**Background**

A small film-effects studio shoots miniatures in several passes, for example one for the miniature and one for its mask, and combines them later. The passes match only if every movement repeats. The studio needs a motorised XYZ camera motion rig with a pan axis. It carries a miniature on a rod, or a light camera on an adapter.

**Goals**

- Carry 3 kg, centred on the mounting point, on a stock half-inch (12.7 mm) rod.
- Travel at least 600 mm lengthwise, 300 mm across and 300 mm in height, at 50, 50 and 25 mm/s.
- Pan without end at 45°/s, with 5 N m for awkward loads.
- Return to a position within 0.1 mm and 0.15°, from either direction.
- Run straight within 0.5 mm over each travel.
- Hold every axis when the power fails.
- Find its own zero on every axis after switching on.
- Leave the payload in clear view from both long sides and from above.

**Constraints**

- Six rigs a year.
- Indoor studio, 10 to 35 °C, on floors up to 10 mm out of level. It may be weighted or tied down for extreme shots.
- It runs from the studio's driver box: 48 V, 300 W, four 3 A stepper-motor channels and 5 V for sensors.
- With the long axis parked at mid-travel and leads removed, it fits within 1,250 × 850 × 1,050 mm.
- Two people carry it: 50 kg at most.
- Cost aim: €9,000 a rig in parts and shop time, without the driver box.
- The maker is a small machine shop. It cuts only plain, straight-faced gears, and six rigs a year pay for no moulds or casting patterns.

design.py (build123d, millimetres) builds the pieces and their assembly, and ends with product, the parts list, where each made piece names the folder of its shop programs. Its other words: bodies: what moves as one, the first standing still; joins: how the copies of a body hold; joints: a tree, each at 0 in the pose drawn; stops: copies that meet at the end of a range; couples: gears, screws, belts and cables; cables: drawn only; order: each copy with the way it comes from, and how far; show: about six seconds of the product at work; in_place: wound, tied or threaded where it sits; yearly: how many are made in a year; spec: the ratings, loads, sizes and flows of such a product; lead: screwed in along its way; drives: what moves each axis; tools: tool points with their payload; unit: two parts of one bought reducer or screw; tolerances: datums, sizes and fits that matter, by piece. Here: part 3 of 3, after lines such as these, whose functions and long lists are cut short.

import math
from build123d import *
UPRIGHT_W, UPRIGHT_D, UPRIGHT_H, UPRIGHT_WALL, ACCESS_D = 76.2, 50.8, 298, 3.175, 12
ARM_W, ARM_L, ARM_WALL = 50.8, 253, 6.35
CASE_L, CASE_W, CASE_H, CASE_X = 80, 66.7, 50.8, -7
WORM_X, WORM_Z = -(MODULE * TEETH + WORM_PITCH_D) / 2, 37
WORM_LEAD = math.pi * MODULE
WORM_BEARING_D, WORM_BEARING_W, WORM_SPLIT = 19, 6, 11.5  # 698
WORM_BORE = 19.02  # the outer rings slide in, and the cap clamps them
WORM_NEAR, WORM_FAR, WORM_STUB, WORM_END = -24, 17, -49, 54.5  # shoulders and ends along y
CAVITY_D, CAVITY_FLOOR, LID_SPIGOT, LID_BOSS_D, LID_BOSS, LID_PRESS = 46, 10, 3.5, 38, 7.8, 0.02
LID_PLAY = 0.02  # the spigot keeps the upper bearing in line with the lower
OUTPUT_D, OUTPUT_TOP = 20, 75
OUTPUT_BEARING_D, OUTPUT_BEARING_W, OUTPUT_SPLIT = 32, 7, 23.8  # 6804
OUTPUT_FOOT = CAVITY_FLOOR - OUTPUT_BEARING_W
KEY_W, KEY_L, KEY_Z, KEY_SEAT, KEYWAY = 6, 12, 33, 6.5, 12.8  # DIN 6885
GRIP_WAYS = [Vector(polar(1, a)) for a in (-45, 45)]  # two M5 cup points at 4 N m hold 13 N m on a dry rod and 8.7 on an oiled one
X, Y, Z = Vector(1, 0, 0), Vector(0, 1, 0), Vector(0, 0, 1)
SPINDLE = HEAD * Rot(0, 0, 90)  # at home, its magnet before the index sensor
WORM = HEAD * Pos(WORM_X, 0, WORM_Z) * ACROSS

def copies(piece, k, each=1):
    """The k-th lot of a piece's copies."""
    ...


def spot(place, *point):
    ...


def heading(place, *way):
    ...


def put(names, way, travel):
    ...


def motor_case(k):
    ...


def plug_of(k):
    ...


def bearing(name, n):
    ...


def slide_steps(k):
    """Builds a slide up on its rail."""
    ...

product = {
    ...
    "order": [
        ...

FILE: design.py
        {"group": "upright", "steps": [{"put": ["Deck plate-1"]}, put(["Upright-1"], Z, 20), put(["Upright weld bead-1"], Z, UPRIGHT_H + 10)]},
        {"group": "arm", "steps": [{"put": ["Arm plate-1"]}, put(["Arm-1"], -X, 20), put(["Arm weld bead-1"], -X, ARM_L + 10), put(copies("Dowel", 4, 2), Z, 20)]},
        {"group": "spindle", "steps": [
            {"put": ["Output shaft-1"]}, put(["Key-1"], Y, 15), put(["Worm wheel-1"], Z, 55), put(["Magnet-4"], Y, 15), put(["Wheel spacer-1"], Z, 40),
            put(bearing("Pan", 1), -Z, 15)]},
        {"group": "lid", "steps": [{"put": ["Gear lid-1"]}, put(bearing("Pan", 2), -Z, 15)]},
        {"group": "worm cap", "steps": [{"put": ["Worm cap-1"]}, put(["Worm seal-1"], -Y, 15), put(["Cap shim-1"], -Y, 15)]},
        {"group": "gearbox", "steps": [
            {"put": ["Gear case-1"]}, put(copies("Dowel", 5, 2), -Z, 20), put(bearing("Worm", 1), Y, 70), put(["@spindle"], Z, 55),
            {**put(["Worm shaft-1"], Y, 90), "lead": WORM_LEAD, "at": spot(WORM, 0, 0, 0)}, put(bearing("Worm", 2), Y, 45), put(["@worm cap"], Y, 40),
            put(["@lid"], Z, 40), put(copies("Lid screw", 0, 4), Z, 15), put(["Output seal-1"], Z, 30), put(["Collar-1"], Z, 25),
            put(["Hub set screw-1"], Y, 30), *[put([screw], heading(SPINDLE, *way), 30) for screw, way in zip(copies("Socket set screw", 0, 2), GRIP_WAYS)],
            put(["Grease screw-1"], -Y, 15), put(["Index sensor-1"], Y, 30), put(["Sensor nut-1"], Y, 15),
            put(["Worm pulley-1"], Y, 25), put(["Hub set screw-2"], Z, 30), put(["Head plate-1"], -Z, 10), put(copies("Head screw", 1, 4), -Z, 20)]},
        {"group": "pan motor", "steps": [
            {"put": ["Motor bracket-1"]}, put([*motor_case(3), "Motor rotor-4"], -Y, 30), put(copies("Pan motor screw", 0, 4), -Y, 110),
            put(["Motor pulley-1"], Y, 25), put(["Hub set screw-3"], Z, 30)]},
        {"put": ["@bed"]},
        put(["Mounting plate-1"], Z, 20), put(copies("Deck screw", 0, 4), Z, 25),
        put(["@y rail"], Z, 20), put(copies("Short spine screw", 0, 4), Z, 60), *slide_steps(1),
        put(["@upright"], Z, 20), put(copies("Deck screw", 1, 4), Z, 25),
        put(["@z slide"], -X, 80), put(copies("Upright screw with thread lock", 0, 6), X, 70),
        put(["@arm"], -X, 20), put(copies("Deck screw", 2, 4), -X, 25),
        put(["@gearbox"], Z, 20), put(copies("Head screw", 0, 4), Z, 25),
        put(["@pan motor"], Z, 90),
        {"put": ["Belt-1"], "in_place": "wound"},  # an endless belt, hung over both pulleys while the bracket is loose
        put(copies("Bracket washer", 0, 2), Y, 10), put(copies("Bracket screw", 0, 2), Y, 25), put(["Sensor plug-1"], Y, 20),
        put(["Cable clip-4"], Y, 10), put(copies("Clip screw", 3, 2), Y, 15), put(["Cable clip-5"], -Y, 10), put(copies("Clip screw", 4, 2), -Y, 15),
        *[put(plug_of(k), way, 30) for k, way in enumerate((Z, Z, X, Y))],
    ],
    "show": [
        {"move": {"x": 200, "y": 140, "z": 130, "pan": 90}, "seconds": 2},
        {"move": {"x": 500, "y": -140, "z": 320, "pan": 200}, "seconds": 2.5},
        {"move": {"x": 0, "y": 0, "z": 0, "pan": 0}, "seconds": 2.5},
    ],
    # Each worm is cut and lapped to suit its own case, lid and wheel, to 0.03 of backlash at the slackest tooth, with the lid pushed away from it.
    # The backlash allows the centres to close by 0.041: the lid's spigot, 46 H6/h7, takes 0.033 of that at most when it is fitted again.
    "tolerances": {"Gear case": {
        "general": "ISO 2768-mK", "datums": [[WORM_X, 0, CASE_H], [OUTPUT_BEARING_D / 2, 0, OUTPUT_FOOT + OUTPUT_BEARING_W / 2]],
        "features": [{"at": [WORM_X - WORM_BORE / 2, WORM_NEAR - WORM_BEARING_W / 2, WORM_Z], "size": "H7", "position": 0.05},
                     {"at": [CAVITY_D / 2, 0, CASE_H - LID_SPIGOT / 2], "size": "H6"}]},
        "Gear lid": {"features": [{"at": [(CAVITY_D - LID_PLAY) / 2, 0, -LID_SPIGOT / 2], "size": [-0.007, LID_PLAY]}]},
        "Output shaft": {"features": [{"at": [-OUTPUT_D / 2, 0, KEY_Z], "size": "h6"}]}},
    "spec": {"grams": 46500, "volts": 48, "watts": 300},
}
